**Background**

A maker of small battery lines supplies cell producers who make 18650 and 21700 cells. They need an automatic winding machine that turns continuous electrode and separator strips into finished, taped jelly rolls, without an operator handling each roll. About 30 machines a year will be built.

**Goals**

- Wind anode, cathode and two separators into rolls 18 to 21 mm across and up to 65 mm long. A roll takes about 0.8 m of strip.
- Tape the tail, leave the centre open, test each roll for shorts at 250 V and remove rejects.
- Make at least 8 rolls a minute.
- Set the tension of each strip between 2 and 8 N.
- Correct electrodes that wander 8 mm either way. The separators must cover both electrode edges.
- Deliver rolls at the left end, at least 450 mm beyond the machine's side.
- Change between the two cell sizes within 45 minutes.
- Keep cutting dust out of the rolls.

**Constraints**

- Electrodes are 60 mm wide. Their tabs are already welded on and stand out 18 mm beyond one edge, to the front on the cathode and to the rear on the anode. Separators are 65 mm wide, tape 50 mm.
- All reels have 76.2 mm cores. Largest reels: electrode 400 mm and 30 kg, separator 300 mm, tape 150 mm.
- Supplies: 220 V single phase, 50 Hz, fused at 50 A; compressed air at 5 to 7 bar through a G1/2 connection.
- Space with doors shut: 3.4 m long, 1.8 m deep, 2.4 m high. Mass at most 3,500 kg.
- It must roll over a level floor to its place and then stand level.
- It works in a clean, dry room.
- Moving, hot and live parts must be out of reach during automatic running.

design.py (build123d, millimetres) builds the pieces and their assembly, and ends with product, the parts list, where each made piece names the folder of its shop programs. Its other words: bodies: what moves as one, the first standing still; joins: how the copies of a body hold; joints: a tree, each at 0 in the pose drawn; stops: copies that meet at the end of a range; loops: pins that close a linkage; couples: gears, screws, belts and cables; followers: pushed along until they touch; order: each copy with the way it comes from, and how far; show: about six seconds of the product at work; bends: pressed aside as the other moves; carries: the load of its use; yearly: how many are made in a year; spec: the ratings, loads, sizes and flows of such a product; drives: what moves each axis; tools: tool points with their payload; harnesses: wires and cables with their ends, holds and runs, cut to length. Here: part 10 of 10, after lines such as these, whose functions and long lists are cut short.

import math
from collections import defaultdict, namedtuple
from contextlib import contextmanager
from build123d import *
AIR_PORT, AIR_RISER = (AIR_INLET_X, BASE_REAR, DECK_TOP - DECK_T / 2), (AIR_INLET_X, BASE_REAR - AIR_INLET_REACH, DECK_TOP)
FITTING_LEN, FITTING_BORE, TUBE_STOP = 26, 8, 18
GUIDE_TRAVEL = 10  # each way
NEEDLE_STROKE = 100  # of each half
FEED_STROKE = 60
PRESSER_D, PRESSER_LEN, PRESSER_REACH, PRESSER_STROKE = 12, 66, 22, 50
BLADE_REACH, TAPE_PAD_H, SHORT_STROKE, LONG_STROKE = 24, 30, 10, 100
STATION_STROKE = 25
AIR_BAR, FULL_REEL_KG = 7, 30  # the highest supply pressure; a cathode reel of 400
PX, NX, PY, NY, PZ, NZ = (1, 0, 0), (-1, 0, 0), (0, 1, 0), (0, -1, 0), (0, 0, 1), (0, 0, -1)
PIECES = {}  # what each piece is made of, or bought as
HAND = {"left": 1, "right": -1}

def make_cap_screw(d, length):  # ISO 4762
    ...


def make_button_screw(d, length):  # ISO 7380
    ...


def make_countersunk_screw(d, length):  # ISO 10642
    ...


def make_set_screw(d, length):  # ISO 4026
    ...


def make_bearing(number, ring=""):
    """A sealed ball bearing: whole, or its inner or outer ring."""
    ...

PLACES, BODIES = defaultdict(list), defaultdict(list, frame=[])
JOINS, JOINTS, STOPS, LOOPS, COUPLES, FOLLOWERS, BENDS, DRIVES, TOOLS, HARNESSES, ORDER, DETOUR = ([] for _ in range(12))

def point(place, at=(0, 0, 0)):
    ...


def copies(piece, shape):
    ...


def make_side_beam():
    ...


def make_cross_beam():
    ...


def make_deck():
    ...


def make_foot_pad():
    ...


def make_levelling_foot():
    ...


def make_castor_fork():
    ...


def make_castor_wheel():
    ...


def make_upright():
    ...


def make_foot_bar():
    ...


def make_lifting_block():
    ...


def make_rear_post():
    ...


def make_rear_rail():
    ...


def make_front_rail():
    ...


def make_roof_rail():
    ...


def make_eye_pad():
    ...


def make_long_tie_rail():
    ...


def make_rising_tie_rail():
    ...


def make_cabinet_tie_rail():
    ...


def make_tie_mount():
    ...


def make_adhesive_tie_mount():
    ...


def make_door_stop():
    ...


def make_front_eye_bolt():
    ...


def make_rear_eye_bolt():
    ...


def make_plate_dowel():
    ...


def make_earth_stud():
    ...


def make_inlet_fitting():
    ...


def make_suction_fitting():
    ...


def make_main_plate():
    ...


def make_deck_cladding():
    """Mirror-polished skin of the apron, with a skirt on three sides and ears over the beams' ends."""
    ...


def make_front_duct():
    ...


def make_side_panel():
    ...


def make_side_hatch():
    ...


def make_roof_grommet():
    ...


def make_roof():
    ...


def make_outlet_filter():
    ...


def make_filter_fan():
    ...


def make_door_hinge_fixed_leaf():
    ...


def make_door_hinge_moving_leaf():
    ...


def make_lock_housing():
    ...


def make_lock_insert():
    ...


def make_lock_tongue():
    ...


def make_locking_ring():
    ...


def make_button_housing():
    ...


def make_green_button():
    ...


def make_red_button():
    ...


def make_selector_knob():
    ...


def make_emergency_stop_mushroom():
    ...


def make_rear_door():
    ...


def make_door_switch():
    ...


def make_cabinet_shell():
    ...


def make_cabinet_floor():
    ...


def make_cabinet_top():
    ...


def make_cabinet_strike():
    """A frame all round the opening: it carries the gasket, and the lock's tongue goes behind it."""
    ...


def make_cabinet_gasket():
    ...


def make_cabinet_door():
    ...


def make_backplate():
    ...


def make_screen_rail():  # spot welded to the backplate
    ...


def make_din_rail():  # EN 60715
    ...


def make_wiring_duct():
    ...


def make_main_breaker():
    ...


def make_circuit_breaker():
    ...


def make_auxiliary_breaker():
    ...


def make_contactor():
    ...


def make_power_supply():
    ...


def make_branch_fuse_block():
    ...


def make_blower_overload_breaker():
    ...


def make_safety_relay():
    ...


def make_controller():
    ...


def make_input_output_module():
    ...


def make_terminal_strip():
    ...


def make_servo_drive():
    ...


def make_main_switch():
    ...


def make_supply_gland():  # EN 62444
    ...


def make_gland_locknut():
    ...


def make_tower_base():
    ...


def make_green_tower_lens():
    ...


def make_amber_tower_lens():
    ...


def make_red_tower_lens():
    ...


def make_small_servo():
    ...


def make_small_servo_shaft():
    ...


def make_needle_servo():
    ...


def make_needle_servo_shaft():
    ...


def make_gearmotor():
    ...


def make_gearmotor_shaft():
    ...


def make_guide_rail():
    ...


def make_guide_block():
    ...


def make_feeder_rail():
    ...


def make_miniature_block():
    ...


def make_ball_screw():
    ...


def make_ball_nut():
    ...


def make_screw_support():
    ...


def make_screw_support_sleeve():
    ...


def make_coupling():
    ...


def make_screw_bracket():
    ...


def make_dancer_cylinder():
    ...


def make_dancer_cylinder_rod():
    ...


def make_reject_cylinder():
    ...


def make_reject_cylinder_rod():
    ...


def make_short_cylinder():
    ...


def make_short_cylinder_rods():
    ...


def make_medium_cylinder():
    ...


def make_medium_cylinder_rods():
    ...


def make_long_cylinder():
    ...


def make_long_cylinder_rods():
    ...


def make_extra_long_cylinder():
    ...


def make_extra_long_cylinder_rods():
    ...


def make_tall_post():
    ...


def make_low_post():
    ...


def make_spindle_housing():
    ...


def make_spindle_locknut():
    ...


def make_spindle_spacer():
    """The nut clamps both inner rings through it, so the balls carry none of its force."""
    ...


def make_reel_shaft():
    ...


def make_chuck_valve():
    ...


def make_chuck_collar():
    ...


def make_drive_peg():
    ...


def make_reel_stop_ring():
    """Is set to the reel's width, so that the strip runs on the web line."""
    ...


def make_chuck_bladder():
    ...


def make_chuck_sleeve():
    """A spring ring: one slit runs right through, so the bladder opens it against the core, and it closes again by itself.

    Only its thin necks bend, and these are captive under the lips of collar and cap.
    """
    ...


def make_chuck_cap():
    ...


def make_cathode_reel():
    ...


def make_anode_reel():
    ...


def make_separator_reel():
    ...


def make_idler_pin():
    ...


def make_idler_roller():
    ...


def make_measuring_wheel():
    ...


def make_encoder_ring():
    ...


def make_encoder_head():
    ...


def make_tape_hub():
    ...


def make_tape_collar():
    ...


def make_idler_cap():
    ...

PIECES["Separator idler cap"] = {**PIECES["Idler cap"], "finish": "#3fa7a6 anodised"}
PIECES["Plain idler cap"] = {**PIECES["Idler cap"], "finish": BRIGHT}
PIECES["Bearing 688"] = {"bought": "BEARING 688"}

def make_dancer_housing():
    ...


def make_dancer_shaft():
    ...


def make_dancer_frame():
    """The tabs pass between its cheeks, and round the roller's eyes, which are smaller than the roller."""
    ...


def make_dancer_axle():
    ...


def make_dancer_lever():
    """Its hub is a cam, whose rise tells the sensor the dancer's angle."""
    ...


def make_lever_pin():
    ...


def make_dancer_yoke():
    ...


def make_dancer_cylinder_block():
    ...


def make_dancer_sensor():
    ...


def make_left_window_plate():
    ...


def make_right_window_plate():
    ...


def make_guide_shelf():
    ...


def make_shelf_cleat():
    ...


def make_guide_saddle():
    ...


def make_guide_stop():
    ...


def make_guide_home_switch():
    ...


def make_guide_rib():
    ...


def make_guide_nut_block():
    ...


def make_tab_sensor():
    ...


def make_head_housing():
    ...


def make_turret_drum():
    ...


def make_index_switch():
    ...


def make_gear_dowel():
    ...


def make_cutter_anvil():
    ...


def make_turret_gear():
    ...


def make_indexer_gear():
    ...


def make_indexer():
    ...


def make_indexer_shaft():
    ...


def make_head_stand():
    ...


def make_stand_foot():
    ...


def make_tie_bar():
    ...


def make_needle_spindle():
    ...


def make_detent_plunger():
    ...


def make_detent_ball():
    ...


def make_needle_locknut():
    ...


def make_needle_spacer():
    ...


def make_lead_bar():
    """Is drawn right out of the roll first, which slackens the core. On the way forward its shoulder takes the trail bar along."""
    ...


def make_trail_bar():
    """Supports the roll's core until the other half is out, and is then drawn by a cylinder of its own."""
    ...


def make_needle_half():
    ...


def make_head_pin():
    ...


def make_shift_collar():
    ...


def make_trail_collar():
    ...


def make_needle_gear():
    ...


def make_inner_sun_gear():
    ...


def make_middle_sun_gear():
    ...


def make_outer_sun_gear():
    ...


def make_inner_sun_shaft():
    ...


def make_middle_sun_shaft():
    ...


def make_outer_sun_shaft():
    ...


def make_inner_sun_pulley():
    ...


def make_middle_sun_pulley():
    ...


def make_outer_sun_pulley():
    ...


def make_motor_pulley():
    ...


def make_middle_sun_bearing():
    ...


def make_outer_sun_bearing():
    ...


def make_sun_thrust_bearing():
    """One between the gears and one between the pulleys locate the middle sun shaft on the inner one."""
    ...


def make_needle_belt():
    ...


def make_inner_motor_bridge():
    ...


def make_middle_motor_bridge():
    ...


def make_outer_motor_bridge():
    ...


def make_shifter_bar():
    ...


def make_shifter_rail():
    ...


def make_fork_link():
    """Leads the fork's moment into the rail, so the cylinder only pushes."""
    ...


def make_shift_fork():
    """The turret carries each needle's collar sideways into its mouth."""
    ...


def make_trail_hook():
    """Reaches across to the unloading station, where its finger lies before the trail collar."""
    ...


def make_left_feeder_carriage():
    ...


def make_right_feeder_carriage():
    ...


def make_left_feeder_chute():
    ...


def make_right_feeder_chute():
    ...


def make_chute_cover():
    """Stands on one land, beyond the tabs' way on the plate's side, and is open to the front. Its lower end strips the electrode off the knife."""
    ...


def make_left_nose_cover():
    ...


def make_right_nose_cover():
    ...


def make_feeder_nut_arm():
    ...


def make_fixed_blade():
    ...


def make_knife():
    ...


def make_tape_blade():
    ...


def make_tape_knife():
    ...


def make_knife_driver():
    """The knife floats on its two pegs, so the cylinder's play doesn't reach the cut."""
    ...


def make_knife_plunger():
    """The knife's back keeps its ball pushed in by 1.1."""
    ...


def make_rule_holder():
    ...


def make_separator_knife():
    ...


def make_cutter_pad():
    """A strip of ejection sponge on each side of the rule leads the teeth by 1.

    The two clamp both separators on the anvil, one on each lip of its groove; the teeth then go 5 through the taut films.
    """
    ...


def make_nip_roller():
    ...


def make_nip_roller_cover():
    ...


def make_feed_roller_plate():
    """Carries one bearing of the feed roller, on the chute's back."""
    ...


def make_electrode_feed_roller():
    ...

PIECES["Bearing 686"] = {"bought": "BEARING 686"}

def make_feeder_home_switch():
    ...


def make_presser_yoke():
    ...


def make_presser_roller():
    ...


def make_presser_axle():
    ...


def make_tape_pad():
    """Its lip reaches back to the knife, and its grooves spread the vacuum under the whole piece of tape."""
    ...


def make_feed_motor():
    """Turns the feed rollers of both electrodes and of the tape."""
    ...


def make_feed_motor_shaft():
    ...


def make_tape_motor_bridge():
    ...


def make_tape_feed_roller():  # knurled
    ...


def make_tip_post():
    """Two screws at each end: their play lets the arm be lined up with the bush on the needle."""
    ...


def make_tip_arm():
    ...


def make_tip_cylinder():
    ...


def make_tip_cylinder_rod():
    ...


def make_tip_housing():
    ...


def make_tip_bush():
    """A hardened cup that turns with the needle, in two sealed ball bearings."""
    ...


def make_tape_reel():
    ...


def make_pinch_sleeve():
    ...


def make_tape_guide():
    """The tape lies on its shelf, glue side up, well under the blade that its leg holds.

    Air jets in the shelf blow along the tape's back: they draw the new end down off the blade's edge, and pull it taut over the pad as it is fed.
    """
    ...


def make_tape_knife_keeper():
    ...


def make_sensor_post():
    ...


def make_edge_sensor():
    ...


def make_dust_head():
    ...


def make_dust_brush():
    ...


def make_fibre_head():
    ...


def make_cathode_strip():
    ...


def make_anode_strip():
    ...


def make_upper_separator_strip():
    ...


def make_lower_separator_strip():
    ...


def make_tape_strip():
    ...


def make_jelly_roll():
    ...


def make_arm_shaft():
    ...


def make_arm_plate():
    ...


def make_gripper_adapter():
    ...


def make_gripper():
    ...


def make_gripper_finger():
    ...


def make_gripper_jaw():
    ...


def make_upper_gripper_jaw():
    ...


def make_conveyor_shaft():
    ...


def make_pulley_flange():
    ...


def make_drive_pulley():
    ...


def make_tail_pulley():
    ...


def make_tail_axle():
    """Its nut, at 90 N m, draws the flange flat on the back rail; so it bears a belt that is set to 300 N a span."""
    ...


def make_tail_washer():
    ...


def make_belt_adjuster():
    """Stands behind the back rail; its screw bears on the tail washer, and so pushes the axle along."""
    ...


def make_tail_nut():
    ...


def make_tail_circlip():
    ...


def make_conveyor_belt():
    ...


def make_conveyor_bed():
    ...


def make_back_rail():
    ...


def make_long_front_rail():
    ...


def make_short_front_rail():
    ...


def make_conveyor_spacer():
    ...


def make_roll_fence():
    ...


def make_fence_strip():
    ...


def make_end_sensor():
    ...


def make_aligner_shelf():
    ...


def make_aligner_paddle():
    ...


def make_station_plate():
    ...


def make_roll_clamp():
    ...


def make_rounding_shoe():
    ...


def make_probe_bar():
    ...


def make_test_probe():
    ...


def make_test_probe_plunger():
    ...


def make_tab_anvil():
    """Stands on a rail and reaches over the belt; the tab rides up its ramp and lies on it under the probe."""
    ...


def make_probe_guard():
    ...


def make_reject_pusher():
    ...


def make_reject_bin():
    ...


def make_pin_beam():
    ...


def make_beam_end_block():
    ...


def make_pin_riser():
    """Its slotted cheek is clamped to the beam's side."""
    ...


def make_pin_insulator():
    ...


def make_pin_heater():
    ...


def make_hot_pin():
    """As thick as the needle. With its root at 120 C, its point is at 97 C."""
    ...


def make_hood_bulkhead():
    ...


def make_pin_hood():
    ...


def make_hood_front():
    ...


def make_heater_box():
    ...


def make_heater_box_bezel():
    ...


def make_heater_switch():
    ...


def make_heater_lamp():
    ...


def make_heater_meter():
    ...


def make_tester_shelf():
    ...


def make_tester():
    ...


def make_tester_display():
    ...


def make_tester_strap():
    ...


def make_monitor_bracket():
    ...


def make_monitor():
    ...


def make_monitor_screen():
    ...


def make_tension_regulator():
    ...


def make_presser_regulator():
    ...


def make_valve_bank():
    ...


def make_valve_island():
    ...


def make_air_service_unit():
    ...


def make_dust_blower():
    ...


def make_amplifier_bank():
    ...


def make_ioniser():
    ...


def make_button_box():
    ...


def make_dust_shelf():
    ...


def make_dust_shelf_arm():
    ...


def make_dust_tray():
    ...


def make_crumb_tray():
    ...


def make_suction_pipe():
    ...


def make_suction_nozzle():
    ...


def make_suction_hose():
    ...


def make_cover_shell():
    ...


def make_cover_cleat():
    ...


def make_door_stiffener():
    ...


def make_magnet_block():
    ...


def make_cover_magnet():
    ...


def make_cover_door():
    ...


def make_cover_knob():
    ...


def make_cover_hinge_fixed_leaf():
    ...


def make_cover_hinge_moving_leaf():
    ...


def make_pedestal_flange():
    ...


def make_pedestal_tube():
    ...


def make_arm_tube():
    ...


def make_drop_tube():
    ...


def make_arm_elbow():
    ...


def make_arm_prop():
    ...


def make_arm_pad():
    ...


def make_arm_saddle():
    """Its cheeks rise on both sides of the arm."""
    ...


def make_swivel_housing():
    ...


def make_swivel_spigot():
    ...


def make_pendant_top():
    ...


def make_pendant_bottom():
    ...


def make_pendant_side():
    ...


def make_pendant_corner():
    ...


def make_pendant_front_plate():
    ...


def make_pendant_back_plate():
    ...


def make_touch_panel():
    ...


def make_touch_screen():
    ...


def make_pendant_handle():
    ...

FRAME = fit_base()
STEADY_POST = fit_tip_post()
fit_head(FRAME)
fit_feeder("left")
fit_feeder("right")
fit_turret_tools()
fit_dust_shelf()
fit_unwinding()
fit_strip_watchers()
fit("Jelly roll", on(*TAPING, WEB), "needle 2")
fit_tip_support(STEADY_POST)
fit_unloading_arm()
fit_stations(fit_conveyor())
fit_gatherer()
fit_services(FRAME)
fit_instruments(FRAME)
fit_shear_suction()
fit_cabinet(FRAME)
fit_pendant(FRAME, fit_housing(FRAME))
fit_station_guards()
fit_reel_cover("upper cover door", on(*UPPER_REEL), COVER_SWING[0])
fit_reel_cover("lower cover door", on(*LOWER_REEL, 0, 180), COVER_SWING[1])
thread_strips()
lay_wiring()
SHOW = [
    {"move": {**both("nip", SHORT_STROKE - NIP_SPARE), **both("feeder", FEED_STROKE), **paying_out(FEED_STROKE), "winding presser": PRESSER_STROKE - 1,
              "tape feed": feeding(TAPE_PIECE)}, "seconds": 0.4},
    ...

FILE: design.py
# Joint, what drives it, its working travel, and the N (N mm on a hinge) that the work asks of it
DUTIES = [
    *((f"{side} reel", "motor", 360, 2000) for side in HAND),  # 10 N of tension on a full reel
    *((f"{side} guide", "motor", 2 * GUIDE_TRAVEL, 100) for side in HAND),
    *((f"{side} feeder", "motor", FEED_STROKE, 80) for side in HAND),
    *((f"{side} feed roller", "motor", 360, 125) for side in HAND),  # 10 N of tension
    *((f"{side} nip", "fluid", SHORT_STROKE, 60) for side in HAND),
    *((f"{side} shear", "fluid", SHORT_STROKE, 100) for side in HAND),
    ("needle 1", "motor", 360, 330),  # four strips and the presser drag 31 N on a full roll
    ("turret", "motor", 120, 15000),
    ("wrap presser", "fluid", PRESSER_STROKE, 40),
    ("gatherer", "fluid", LONG_STROKE, 10),
    ("separator knife", "fluid", LONG_STROKE, 120),  # 80 of it squeeze the pad
    ("needle puller", "fluid", NEEDLE_STROKE, 100),
    ("trail puller", "fluid", NEEDLE_STROKE, 50),
    ("rounding shoe", "fluid", STATION_STROKE, 100),
    ("hot pin", "fluid", LONG_STROKE, 50),
]
RATED = {unit["joint"]: unit["rated"] for unit in DRIVES}
HINGES = {axis["name"] for axis in JOINTS if axis["type"] == "hinge"}

if __name__ == "__main__":
    assembly = Compound(children=[
        *copies("Deck", make_deck()),  # Deck
        *copies("Side beam", make_side_beam()),  # Side beam
        *copies("Cross beam", make_cross_beam()),  # Cross beam
        *copies("Foot pad", make_foot_pad()),  # Foot pad
        *copies("Levelling foot", make_levelling_foot()),  # Levelling foot
        *copies("Castor fork", make_castor_fork()),  # Castor fork
        *copies("Castor wheel", make_castor_wheel()),  # Castor wheel
        *copies("Upright", make_upright()),  # Upright
        *copies("Foot bar", make_foot_bar()),  # Foot bar
        *copies("Long tie rail", make_long_tie_rail()),  # Long tie rail
        *copies("Rising tie rail", make_rising_tie_rail()),  # Rising tie rail
        *copies("Lifting block", make_lifting_block()),  # Lifting block
        *copies("Rear post", make_rear_post()),  # Rear post
        *copies("Rear rail", make_rear_rail()),  # Rear rail
        *copies("Front rail", make_front_rail()),  # Front rail
        *copies("Roof rail", make_roof_rail()),  # Roof rail
        *copies("Door stop", make_door_stop()),  # Door stop
        *copies("Front eye bolt", make_front_eye_bolt()),  # Front eye bolt
        *copies("Eye pad", make_eye_pad()),  # Eye pad
        *copies("Rear eye bolt", make_rear_eye_bolt()),  # Rear eye bolt
        *copies("Earth stud", make_earth_stud()),  # Earth stud
        *copies("Inlet fitting", make_inlet_fitting()),  # Inlet fitting
        *copies("Plate dowel", make_plate_dowel()),  # Plate dowel
        *copies("Main plate", make_main_plate()),  # Main plate
        *copies("Cap screw M12x40", make_cap_screw(12, 40)),  # Cap screw M12x40
        *copies("Tie mount", make_tie_mount()),  # Tie mount
        *copies("Deck cladding", make_deck_cladding()),  # Deck cladding
        *copies("Front duct", make_front_duct()),  # Front duct
        *copies("Button screw M4x8", make_button_screw(4, 8)),  # Button screw M4x8
        *copies("Tip post", make_tip_post()),  # Tip post
        *copies("Cap screw M6x45", make_cap_screw(6, 45)),  # Cap screw M6x45
        *copies("Head housing", make_head_housing()),  # Head housing
        *copies("Bearing 6830 outer ring", make_bearing("6830", "outer")),  # Bearing 6830 outer ring
        *copies("Bearing 6830 inner ring", make_bearing("6830", "inner")),  # Bearing 6830 inner ring
        *copies("Turret drum", make_turret_drum()),  # Turret drum
        *copies("Bearing 6804 outer ring", make_bearing("6804", "outer")),  # Bearing 6804 outer ring
        *copies("Bearing 6804 inner ring", make_bearing("6804", "inner")),  # Bearing 6804 inner ring
        *copies("Needle spindle", make_needle_spindle()),  # Needle spindle
        *copies("Trail bar", make_trail_bar()),  # Trail bar
        *copies("Needle half", make_needle_half()),  # Needle half
        *copies("Countersunk screw M3x5", make_countersunk_screw(3, 5)),  # Countersunk screw M3x5
        *copies("Lead bar", make_lead_bar()),  # Lead bar
        *copies("Head pin", make_head_pin()),  # Head pin
        *copies("Needle spacer", make_needle_spacer()),  # Needle spacer
        *copies("Needle locknut", make_needle_locknut()),  # Needle locknut
        *copies("Detent plunger", make_detent_plunger()),  # Detent plunger
        *copies("Detent ball", make_detent_ball()),  # Detent ball
        *copies("Bearing 6001 outer ring", make_bearing("6001", "outer")),  # Bearing 6001 outer ring
        *copies("Bearing 6001 inner ring", make_bearing("6001", "inner")),  # Bearing 6001 inner ring
        *copies("Turret gear", make_turret_gear()),  # Turret gear
        *copies("Gear dowel", make_gear_dowel()),  # Gear dowel
        *copies("Cap screw M10x35", make_cap_screw(10, 35)),  # Cap screw M10x35
        *copies("Needle gear", make_needle_gear()),  # Needle gear
        *copies("Set screw M5x8", make_set_screw(5, 8)),  # Set screw M5x8
        *copies("Trail collar", make_trail_collar()),  # Trail collar
        *copies("Cap screw M3x12", make_cap_screw(3, 12)),  # Cap screw M3x12
        *copies("Shift collar", make_shift_collar()),  # Shift collar
        *copies("Set screw M4x8", make_set_screw(4, 8)),  # Set screw M4x8
        *copies("Inner sun shaft", make_inner_sun_shaft()),  # Inner sun shaft
        *copies("Inner sun gear", make_inner_sun_gear()),  # Inner sun gear
        *copies("Middle sun shaft", make_middle_sun_shaft()),  # Middle sun shaft
        *copies("Middle sun gear", make_middle_sun_gear()),  # Middle sun gear
        *copies("Middle sun bearing", make_middle_sun_bearing()),  # Middle sun bearing
        *copies("Sun thrust bearing", make_sun_thrust_bearing()),  # Sun thrust bearing
        *copies("Outer sun shaft", make_outer_sun_shaft()),  # Outer sun shaft
        *copies("Outer sun gear", make_outer_sun_gear()),  # Outer sun gear
        *copies("Outer sun bearing", make_outer_sun_bearing()),  # Outer sun bearing
        *copies("Index switch", make_index_switch()),  # Index switch
        *copies("Shifter bar", make_shifter_bar()),  # Shifter bar
        *copies("Shifter rail", make_shifter_rail()),  # Shifter rail
        *copies("Miniature block", make_miniature_block()),  # Miniature block
        *copies("Extra long cylinder", make_extra_long_cylinder()),  # Extra long cylinder
        *copies("Extra long cylinder rods", make_extra_long_cylinder_rods()),  # Extra long cylinder rods
        *copies("Shift fork", make_shift_fork()),  # Shift fork
        *copies("Cap screw M4x16", make_cap_screw(4, 16)),  # Cap screw M4x16
        *copies("Cap screw M4x30", make_cap_screw(4, 30)),  # Cap screw M4x30
        *copies("Fork link", make_fork_link()),  # Fork link
        *copies("Cap screw M6x20", make_cap_screw(6, 20)),  # Cap screw M6x20
        *copies("Trail hook", make_trail_hook()),  # Trail hook
        *copies("Tie bar", make_tie_bar()),  # Tie bar
        *copies("Stand foot", make_stand_foot()),  # Stand foot
        *copies("Head stand", make_head_stand()),  # Head stand
        *copies("Indexer", make_indexer()),  # Indexer
        *copies("Indexer shaft", make_indexer_shaft()),  # Indexer shaft
        *copies("Cap screw M8x30", make_cap_screw(8, 30)),  # Cap screw M8x30
        *copies("Indexer gear", make_indexer_gear()),  # Indexer gear
        *copies("Bearing 6006 outer ring", make_bearing("6006", "outer")),  # Bearing 6006 outer ring
        *copies("Bearing 6006 inner ring", make_bearing("6006", "inner")),  # Bearing 6006 inner ring
        *copies("Outer sun pulley", make_outer_sun_pulley()),  # Outer sun pulley
        *copies("Outer motor bridge", make_outer_motor_bridge()),  # Outer motor bridge
        *copies("Needle servo", make_needle_servo()),  # Needle servo
        *copies("Needle servo shaft", make_needle_servo_shaft()),  # Needle servo shaft
        *copies("Cap screw M5x16", make_cap_screw(5, 16)),  # Cap screw M5x16
        *copies("Motor pulley", make_motor_pulley()),  # Motor pulley
        *copies("Needle belt", make_needle_belt()),  # Needle belt
        *copies("Middle sun pulley", make_middle_sun_pulley()),  # Middle sun pulley
        *copies("Middle motor bridge", make_middle_motor_bridge()),  # Middle motor bridge
        *copies("Inner sun pulley", make_inner_sun_pulley()),  # Inner sun pulley
        *copies("Inner motor bridge", make_inner_motor_bridge()),  # Inner motor bridge
        *copies("Cutter anvil", make_cutter_anvil()),  # Cutter anvil
        *copies("Cap screw M8x80", make_cap_screw(8, 80)),  # Cap screw M8x80
        *copies("Screw bracket", make_screw_bracket()),  # Screw bracket
        *copies("Screw support", make_screw_support()),  # Screw support
        *copies("Screw support sleeve", make_screw_support_sleeve()),  # Screw support sleeve
        *copies("Ball screw", make_ball_screw()),  # Ball screw
        *copies("Ball nut", make_ball_nut()),  # Ball nut
        *copies("Coupling", make_coupling()),  # Coupling
        *copies("Small servo", make_small_servo()),  # Small servo
        *copies("Small servo shaft", make_small_servo_shaft()),  # Small servo shaft
        *copies("Cap screw M4x10", make_cap_screw(4, 10)),  # Cap screw M4x10
        *copies("Feeder nut arm", make_feeder_nut_arm()),  # Feeder nut arm
        *copies("Cap screw M6x16", make_cap_screw(6, 16)),  # Cap screw M6x16
        *copies("Feeder home switch", make_feeder_home_switch()),  # Feeder home switch
        *copies("Feeder rail", make_feeder_rail()),  # Feeder rail
        *copies("Left feeder chute", make_left_feeder_chute()),  # Left feeder chute
        *copies("Fixed blade", make_fixed_blade()),  # Fixed blade
        *copies("Chute cover", make_chute_cover()),  # Chute cover
        *copies("Button screw M4x10", make_button_screw(4, 10)),  # Button screw M4x10
        *copies("Feed roller plate", make_feed_roller_plate()),  # Feed roller plate
        *copies("Bearing 686", make_bearing("686")),  # Bearing 686
        *copies("Feed motor", make_feed_motor()),  # Feed motor
        *copies("Feed motor shaft", make_feed_motor_shaft()),  # Feed motor shaft
        *copies("Button screw M3x16", make_button_screw(3, 16)),  # Button screw M3x16
        *copies("Electrode feed roller", make_electrode_feed_roller()),  # Electrode feed roller
        *copies("Cap screw M4x20", make_cap_screw(4, 20)),  # Cap screw M4x20
        *copies("Left feeder carriage", make_left_feeder_carriage()),  # Left feeder carriage
        *copies("Cap screw M5x25", make_cap_screw(5, 25)),  # Cap screw M5x25
        *copies("Low post", make_low_post()),  # Low post
        *copies("Short cylinder", make_short_cylinder()),  # Short cylinder
        *copies("Short cylinder rods", make_short_cylinder_rods()),  # Short cylinder rods
        *copies("Knife driver", make_knife_driver()),  # Knife driver
        *copies("Drive peg", make_drive_peg()),  # Drive peg
        *copies("Knife", make_knife()),  # Knife
        *copies("Cap screw M4x60", make_cap_screw(4, 60)),  # Cap screw M4x60
        *copies("Left nose cover", make_left_nose_cover()),  # Left nose cover
        *copies("Knife plunger", make_knife_plunger()),  # Knife plunger
        *copies("Presser yoke", make_presser_yoke()),  # Presser yoke
        *copies("Nip roller", make_nip_roller()),  # Nip roller
        *copies("Nip roller cover", make_nip_roller_cover()),  # Nip roller cover
        *copies("Presser axle", make_presser_axle()),  # Presser axle
        *copies("Right feeder chute", make_right_feeder_chute()),  # Right feeder chute
        *copies("Right feeder carriage", make_right_feeder_carriage()),  # Right feeder carriage
        *copies("Right nose cover", make_right_nose_cover()),  # Right nose cover
        *copies("Tall post", make_tall_post()),  # Tall post
        *copies("Long cylinder", make_long_cylinder()),  # Long cylinder
        *copies("Long cylinder rods", make_long_cylinder_rods()),  # Long cylinder rods
        *copies("Presser roller", make_presser_roller()),  # Presser roller
        *copies("Rule holder", make_rule_holder()),  # Rule holder
        *copies("Separator knife", make_separator_knife()),  # Separator knife
        *copies("Cutter pad", make_cutter_pad()),  # Cutter pad
        *copies("Tape motor bridge", make_tape_motor_bridge()),  # Tape motor bridge
        *copies("Tape feed roller", make_tape_feed_roller()),  # Tape feed roller
        *copies("Tape guide", make_tape_guide()),  # Tape guide
        *copies("Tape blade", make_tape_blade()),  # Tape blade
        *copies("Tape knife", make_tape_knife()),  # Tape knife
        *copies("Tape knife keeper", make_tape_knife_keeper()),  # Tape knife keeper
        *copies("Tape pad", make_tape_pad()),  # Tape pad
        *copies("Idler pin", make_idler_pin()),  # Idler pin
        *copies("Idler roller", make_idler_roller()),  # Idler roller
        *copies("Plain idler cap", make_idler_cap()),  # Plain idler cap
        *copies("Pinch sleeve", make_pinch_sleeve()),  # Pinch sleeve
        *copies("Tape hub", make_tape_hub()),  # Tape hub
        *copies("Bearing 688", make_bearing("688")),  # Bearing 688
        *copies("Tape reel", make_tape_reel()),  # Tape reel
        *copies("Tape collar", make_tape_collar()),  # Tape collar
        *copies("Dust shelf", make_dust_shelf()),  # Dust shelf
        *copies("Dust shelf arm", make_dust_shelf_arm()),  # Dust shelf arm
        *copies("Guide shelf", make_guide_shelf()),  # Guide shelf
        *copies("Guide rib", make_guide_rib()),  # Guide rib
        *copies("Shelf cleat", make_shelf_cleat()),  # Shelf cleat
        *copies("Guide rail", make_guide_rail()),  # Guide rail
        *copies("Guide block", make_guide_block()),  # Guide block
        *copies("Guide stop", make_guide_stop()),  # Guide stop
        *copies("Guide home switch", make_guide_home_switch()),  # Guide home switch
        *copies("Guide saddle", make_guide_saddle()),  # Guide saddle
        *copies("Guide nut block", make_guide_nut_block()),  # Guide nut block
        *copies("Cap screw M5x45", make_cap_screw(5, 45)),  # Cap screw M5x45
        *copies("Left window plate", make_left_window_plate()),  # Left window plate
        *copies("Cap screw M10x40", make_cap_screw(10, 40)),  # Cap screw M10x40
        *copies("Spindle housing", make_spindle_housing()),  # Spindle housing
        *copies("Bearing 6005 outer ring", make_bearing("6005", "outer")),  # Bearing 6005 outer ring
        *copies("Bearing 6005 inner ring", make_bearing("6005", "inner")),  # Bearing 6005 inner ring
        *copies("Reel shaft", make_reel_shaft()),  # Reel shaft
        *copies("Spindle spacer", make_spindle_spacer()),  # Spindle spacer
        *copies("Spindle locknut", make_spindle_locknut()),  # Spindle locknut
        *copies("Gearmotor", make_gearmotor()),  # Gearmotor
        *copies("Gearmotor shaft", make_gearmotor_shaft()),  # Gearmotor shaft
        *copies("Cap screw M5x12", make_cap_screw(5, 12)),  # Cap screw M5x12
        *copies("Chuck collar", make_chuck_collar()),  # Chuck collar
        *copies("Chuck bladder", make_chuck_bladder()),  # Chuck bladder
        *copies("Chuck valve", make_chuck_valve()),  # Chuck valve
        *copies("Chuck sleeve", make_chuck_sleeve()),  # Chuck sleeve
        *copies("Chuck cap", make_chuck_cap()),  # Chuck cap
        *copies("Reel stop ring", make_reel_stop_ring()),  # Reel stop ring
        *copies("Cathode reel", make_cathode_reel()),  # Cathode reel
        *copies("Dancer housing", make_dancer_housing()),  # Dancer housing
        *copies("Bearing 6900 outer ring", make_bearing("6900", "outer")),  # Bearing 6900 outer ring
        *copies("Bearing 6900 inner ring", make_bearing("6900", "inner")),  # Bearing 6900 inner ring
        *copies("Dancer shaft", make_dancer_shaft()),  # Dancer shaft
        *copies("Dancer lever", make_dancer_lever()),  # Dancer lever
        *copies("Lever pin", make_lever_pin()),  # Lever pin
        *copies("Dancer frame", make_dancer_frame()),  # Dancer frame
        *copies("Dancer axle", make_dancer_axle()),  # Dancer axle
        *copies("Dancer cylinder block", make_dancer_cylinder_block()),  # Dancer cylinder block
        *copies("Dancer cylinder", make_dancer_cylinder()),  # Dancer cylinder
        *copies("Dancer cylinder rod", make_dancer_cylinder_rod()),  # Dancer cylinder rod
        *copies("Dancer yoke", make_dancer_yoke()),  # Dancer yoke
        *copies("Dancer sensor", make_dancer_sensor()),  # Dancer sensor
        *copies("Tab sensor", make_tab_sensor()),  # Tab sensor
        *copies("Idler cap", make_idler_cap()),  # Idler cap
        *copies("Measuring wheel", make_measuring_wheel()),  # Measuring wheel
        *copies("Encoder head", make_encoder_head()),  # Encoder head
        *copies("Encoder ring", make_encoder_ring()),  # Encoder ring
        *copies("Right window plate", make_right_window_plate()),  # Right window plate
        *copies("Anode reel", make_anode_reel()),  # Anode reel
        *copies("Separator reel", make_separator_reel()),  # Separator reel
        *copies("Separator idler cap", make_idler_cap()),  # Separator idler cap
        *copies("Suction fitting", make_suction_fitting()),  # Suction fitting
        *copies("Dust head", make_dust_head()),  # Dust head
        *copies("Dust brush", make_dust_brush()),  # Dust brush
        *copies("Sensor post", make_sensor_post()),  # Sensor post
        *copies("Fibre head", make_fibre_head()),  # Fibre head
        *copies("Edge sensor", make_edge_sensor()),  # Edge sensor
        *copies("Jelly roll", make_jelly_roll()),  # Jelly roll
        *copies("Tip arm", make_tip_arm()),  # Tip arm
        *copies("Tip cylinder", make_tip_cylinder()),  # Tip cylinder
        *copies("Tip cylinder rod", make_tip_cylinder_rod()),  # Tip cylinder rod
        *copies("Cap screw M3x50", make_cap_screw(3, 50)),  # Cap screw M3x50
        *copies("Tip housing", make_tip_housing()),  # Tip housing
        *copies("Bearing 688 outer ring", make_bearing("688", "outer")),  # Bearing 688 outer ring
        *copies("Bearing 688 inner ring", make_bearing("688", "inner")),  # Bearing 688 inner ring
        *copies("Tip bush", make_tip_bush()),  # Tip bush
        *copies("Arm shaft", make_arm_shaft()),  # Arm shaft
        *copies("Arm plate", make_arm_plate()),  # Arm plate
        *copies("Gripper adapter", make_gripper_adapter()),  # Gripper adapter
        *copies("Gripper", make_gripper()),  # Gripper
        *copies("Gripper finger", make_gripper_finger()),  # Gripper finger
        *copies("Gripper jaw", make_gripper_jaw()),  # Gripper jaw
        *copies("Upper gripper jaw", make_upper_gripper_jaw()),  # Upper gripper jaw
        *copies("Conveyor shaft", make_conveyor_shaft()),  # Conveyor shaft
        *copies("Drive pulley", make_drive_pulley()),  # Drive pulley
        *copies("Pulley flange", make_pulley_flange()),  # Pulley flange
        *copies("Countersunk screw M5x16", make_countersunk_screw(5, 16)),  # Countersunk screw M5x16
        *copies("Set screw M8x12", make_set_screw(8, 12)),  # Set screw M8x12
        *copies("Back rail", make_back_rail()),  # Back rail
        *copies("Conveyor bed", make_conveyor_bed()),  # Conveyor bed
        *copies("Tail axle", make_tail_axle()),  # Tail axle
        *copies("Tail washer", make_tail_washer()),  # Tail washer
        *copies("Tail nut", make_tail_nut()),  # Tail nut
        *copies("Belt adjuster", make_belt_adjuster()),  # Belt adjuster
        *copies("Set screw M6x45", make_set_screw(6, 45)),  # Set screw M6x45
        *copies("End sensor", make_end_sensor()),  # End sensor
        *copies("Conveyor spacer", make_conveyor_spacer()),  # Conveyor spacer
        *copies("Roll fence", make_roll_fence()),  # Roll fence
        *copies("Fence strip", make_fence_strip()),  # Fence strip
        *copies("Conveyor belt", make_conveyor_belt()),  # Conveyor belt
        *copies("Tail pulley", make_tail_pulley()),  # Tail pulley
        *copies("Bearing 6002 outer ring", make_bearing("6002", "outer")),  # Bearing 6002 outer ring
        *copies("Bearing 6002 inner ring", make_bearing("6002", "inner")),  # Bearing 6002 inner ring
        *copies("Tail circlip", make_tail_circlip()),  # Tail circlip
        *copies("Long front rail", make_long_front_rail()),  # Long front rail
        *copies("Short front rail", make_short_front_rail()),  # Short front rail
        *copies("Tab anvil", make_tab_anvil()),  # Tab anvil
        *copies("Aligner shelf", make_aligner_shelf()),  # Aligner shelf
        *copies("Medium cylinder", make_medium_cylinder()),  # Medium cylinder
        *copies("Medium cylinder rods", make_medium_cylinder_rods()),  # Medium cylinder rods
        *copies("Aligner paddle", make_aligner_paddle()),  # Aligner paddle
        *copies("Station plate", make_station_plate()),  # Station plate
        *copies("Roll clamp", make_roll_clamp()),  # Roll clamp
        *copies("Rounding shoe", make_rounding_shoe()),  # Rounding shoe
        *copies("Probe bar", make_probe_bar()),  # Probe bar
        *copies("Test probe", make_test_probe()),  # Test probe
        *copies("Test probe plunger", make_test_probe_plunger()),  # Test probe plunger
        *copies("Reject cylinder", make_reject_cylinder()),  # Reject cylinder
        *copies("Reject cylinder rod", make_reject_cylinder_rod()),  # Reject cylinder rod
        *copies("Reject pusher", make_reject_pusher()),  # Reject pusher
        *copies("Pin beam", make_pin_beam()),  # Pin beam
        *copies("Beam end block", make_beam_end_block()),  # Beam end block
        *copies("Pin riser", make_pin_riser()),  # Pin riser
        *copies("Pin insulator", make_pin_insulator()),  # Pin insulator
        *copies("Pin heater", make_pin_heater()),  # Pin heater
        *copies("Hot pin", make_hot_pin()),  # Hot pin
        *copies("Hood bulkhead", make_hood_bulkhead()),  # Hood bulkhead
        *copies("Reject bin", make_reject_bin()),  # Reject bin
        *copies("Button screw M5x8", make_button_screw(5, 8)),  # Button screw M5x8
        *copies("Heater box", make_heater_box()),  # Heater box
        *copies("Heater box bezel", make_heater_box_bezel()),  # Heater box bezel
        *copies("Heater switch", make_heater_switch()),  # Heater switch
        *copies("Heater lamp", make_heater_lamp()),  # Heater lamp
        *copies("Heater meter", make_heater_meter()),  # Heater meter
        *copies("Valve island", make_valve_island()),  # Valve island
        *copies("Air service unit", make_air_service_unit()),  # Air service unit
        *copies("Dust blower", make_dust_blower()),  # Dust blower
        *copies("Cap screw M8x20", make_cap_screw(8, 20)),  # Cap screw M8x20
        *copies("Tester shelf", make_tester_shelf()),  # Tester shelf
        *copies("Button screw M6x12", make_button_screw(6, 12)),  # Button screw M6x12
        *copies("Tester", make_tester()),  # Tester
        *copies("Tester display", make_tester_display()),  # Tester display
        *copies("Tester strap", make_tester_strap()),  # Tester strap
        *copies("Monitor bracket", make_monitor_bracket()),  # Monitor bracket
        *copies("Monitor", make_monitor()),  # Monitor
        *copies("Monitor screen", make_monitor_screen()),  # Monitor screen
        *copies("Tension regulator", make_tension_regulator()),  # Tension regulator
        *copies("Presser regulator", make_presser_regulator()),  # Presser regulator
        *copies("Valve bank", make_valve_bank()),  # Valve bank
        *copies("Amplifier bank", make_amplifier_bank()),  # Amplifier bank
        *copies("Ioniser", make_ioniser()),  # Ioniser
        *copies("Button box", make_button_box()),  # Button box
        *copies("Button housing", make_button_housing()),  # Button housing
        *copies("Green button", make_green_button()),  # Green button
        *copies("Locking ring", make_locking_ring()),  # Locking ring
        *copies("Dust tray", make_dust_tray()),  # Dust tray
        *copies("Suction pipe", make_suction_pipe()),  # Suction pipe
        *copies("Suction nozzle", make_suction_nozzle()),  # Suction nozzle
        *copies("Suction hose", make_suction_hose()),  # Suction hose
        *copies("Crumb tray", make_crumb_tray()),  # Crumb tray
        *copies("Cabinet shell", make_cabinet_shell()),  # Cabinet shell
        *copies("Cabinet strike", make_cabinet_strike()),  # Cabinet strike
        *copies("Cabinet floor", make_cabinet_floor()),  # Cabinet floor
        *copies("Cabinet tie rail", make_cabinet_tie_rail()),  # Cabinet tie rail
        *copies("Cabinet top", make_cabinet_top()),  # Cabinet top
        *copies("Supply gland", make_supply_gland()),  # Supply gland
        *copies("Gland locknut", make_gland_locknut()),  # Gland locknut
        *copies("Red button", make_red_button()),  # Red button
        *copies("Backplate", make_backplate()),  # Backplate
        *copies("Screen rail", make_screen_rail()),  # Screen rail
        *copies("Din rail", make_din_rail()),  # Din rail
        *copies("Main breaker", make_main_breaker()),  # Main breaker
        *copies("Circuit breaker", make_circuit_breaker()),  # Circuit breaker
        *copies("Auxiliary breaker", make_auxiliary_breaker()),  # Auxiliary breaker
        *copies("Contactor", make_contactor()),  # Contactor
        *copies("Safety relay", make_safety_relay()),  # Safety relay
        *copies("Power supply", make_power_supply()),  # Power supply
        *copies("Branch fuse block", make_branch_fuse_block()),  # Branch fuse block
        *copies("Controller", make_controller()),  # Controller

        *copies("Input output module", make_input_output_module()),  # Input output module
        *copies("Blower overload breaker", make_blower_overload_breaker()),  # Blower overload breaker
        *copies("Terminal strip", make_terminal_strip()),  # Terminal strip
        *copies("Wiring duct", make_wiring_duct()),  # Wiring duct
        *copies("Servo drive", make_servo_drive()),  # Servo drive
        *copies("Main switch", make_main_switch()),  # Main switch
        *copies("Cabinet gasket", make_cabinet_gasket()),  # Cabinet gasket
        *copies("Cabinet door", make_cabinet_door()),  # Cabinet door
        *copies("Adhesive tie mount", make_adhesive_tie_mount()),  # Adhesive tie mount
        *copies("Door hinge fixed leaf", make_door_hinge_fixed_leaf()),  # Door hinge fixed leaf
        *copies("Door hinge moving leaf", make_door_hinge_moving_leaf()),  # Door hinge moving leaf
        *copies("Lock housing", make_lock_housing()),  # Lock housing
        *copies("Lock insert", make_lock_insert()),  # Lock insert
        *copies("Lock tongue", make_lock_tongue()),  # Lock tongue
        *copies("Filter fan", make_filter_fan()),  # Filter fan
        *copies("Outlet filter", make_outlet_filter()),  # Outlet filter
        *copies("Tower base", make_tower_base()),  # Tower base
        *copies("Green tower lens", make_green_tower_lens()),  # Green tower lens
        *copies("Amber tower lens", make_amber_tower_lens()),  # Amber tower lens
        *copies("Red tower lens", make_red_tower_lens()),  # Red tower lens
        *copies("Side panel", make_side_panel()),  # Side panel
        *copies("Side hatch", make_side_hatch()),  # Side hatch
        *copies("Door switch", make_door_switch()),  # Door switch
        *copies("Rear door", make_rear_door()),  # Rear door
        *copies("Roof", make_roof()),  # Roof
        *copies("Roof grommet", make_roof_grommet()),  # Roof grommet
        *copies("Pedestal flange", make_pedestal_flange()),  # Pedestal flange
        *copies("Pedestal tube", make_pedestal_tube()),  # Pedestal tube
        *copies("Arm prop", make_arm_prop()),  # Arm prop
        *copies("Arm pad", make_arm_pad()),  # Arm pad
        *copies("Arm saddle", make_arm_saddle()),  # Arm saddle
        *copies("Arm elbow", make_arm_elbow()),  # Arm elbow
        *copies("Arm tube", make_arm_tube()),  # Arm tube
        *copies("Drop tube", make_drop_tube()),  # Drop tube
        *copies("Pendant top", make_pendant_top()),  # Pendant top
        *copies("Pendant side", make_pendant_side()),  # Pendant side
        *copies("Pendant bottom", make_pendant_bottom()),  # Pendant bottom
        *copies("Pendant corner", make_pendant_corner()),  # Pendant corner
        *copies("Swivel housing", make_swivel_housing()),  # Swivel housing
        *copies("Swivel spigot", make_swivel_spigot()),  # Swivel spigot
        *copies("Pendant handle", make_pendant_handle()),  # Pendant handle
        *copies("Pendant front plate", make_pendant_front_plate()),  # Pendant front plate
        *copies("Touch panel", make_touch_panel()),  # Touch panel
        *copies("Touch screen", make_touch_screen()),  # Touch screen
        *copies("Cap screw M3x10", make_cap_screw(3, 10)),  # Cap screw M3x10
        *copies("Selector knob", make_selector_knob()),  # Selector knob
        *copies("Emergency stop mushroom", make_emergency_stop_mushroom()),  # Emergency stop mushroom
        *copies("Pendant back plate", make_pendant_back_plate()),  # Pendant back plate
        *copies("Probe guard", make_probe_guard()),  # Probe guard
        *copies("Pin hood", make_pin_hood()),  # Pin hood
        *copies("Hood front", make_hood_front()),  # Hood front
        *copies("Cover shell", make_cover_shell()),  # Cover shell
        *copies("Cover cleat", make_cover_cleat()),  # Cover cleat
        *copies("Magnet block", make_magnet_block()),  # Magnet block
        *copies("Cover magnet", make_cover_magnet()),  # Cover magnet
        *copies("Cover door", make_cover_door()),  # Cover door
        *copies("Door stiffener", make_door_stiffener()),  # Door stiffener
        *copies("Cover knob", make_cover_knob()),  # Cover knob
        *copies("Cover hinge moving leaf", make_cover_hinge_moving_leaf()),  # Cover hinge moving leaf
        *copies("Cover hinge fixed leaf", make_cover_hinge_fixed_leaf()),  # Cover hinge fixed leaf
        *copies("Cathode strip", make_cathode_strip()),  # Cathode strip
        *copies("Anode strip", make_anode_strip()),  # Anode strip
        *copies("Upper separator strip", make_upper_separator_strip()),  # Upper separator strip
        *copies("Lower separator strip", make_lower_separator_strip()),  # Lower separator strip
        *copies("Tape strip", make_tape_strip()),  # Tape strip
    ])

product = {
    "name": "Automatic cylindrical cell winder",
    "yearly": 30,
    "pieces": PIECES,
    "bodies": BODIES,
    "joins": JOINS,
    "joints": JOINTS,
    "stops": STOPS,
    "loops": LOOPS,
    "couples": COUPLES,
    "followers": FOLLOWERS,
    "bends": BENDS,
    "drives": DRIVES,
    "tools": TOOLS,
    "harnesses": HARNESSES,
    "order": ORDER,
    "show": SHOW,
    "carries": [{"on": [f"Chuck sleeve-{k}"], "newtons": 10 * FULL_REEL_KG} for k in (1, 2)],
    "spec": {
        "volts": 220,
        "watts": 10000,
        "size": [3020, 1500, 2100],
        "grams": 3000000,
        "mates": [["Deck-1", "G1/2 port", AIR_PORT, PY], ["Spindle housing-1", "planetary square 60 mount"], ["Spindle housing-1", "housing seat 6005"],
                  ["Reel shaft-1", "shaft seat 6005"], ["Reel shaft-1", "KM 5 thread"], ["Guide shelf-1", "rail bed 20"],
                  ["Screw bracket-1", "FK 10 mount"], ["Pendant front plate-1", "22 hole"]],
        "work": [{"drive": name, "by": by, "out": name, "travel": travel, "newtons": newtons, "rated": RATED[name] * (1000 if name in HINGES else 1)}
                 for name, by, travel, newtons in DUTIES],
        "loads": [{"on": f"Chuck sleeve-{k}", "newtons": 10 * FULL_REEL_KG, "way": NZ} for k in (1, 2)],
        "flows": [{"of": "air", "bar": AIR_BAR, "in": point(Pos(AIR_PORT), (0, -5, 0)), "out": point(Pos(AIR_RISER), (0, 0, FITTING_LEN - 5)),
                   "bore": FITTING_BORE}],
        "hot": {"Pin heater-1": 120, "Hot pin-1": 100, "Heater box-1": 40},
    },
}
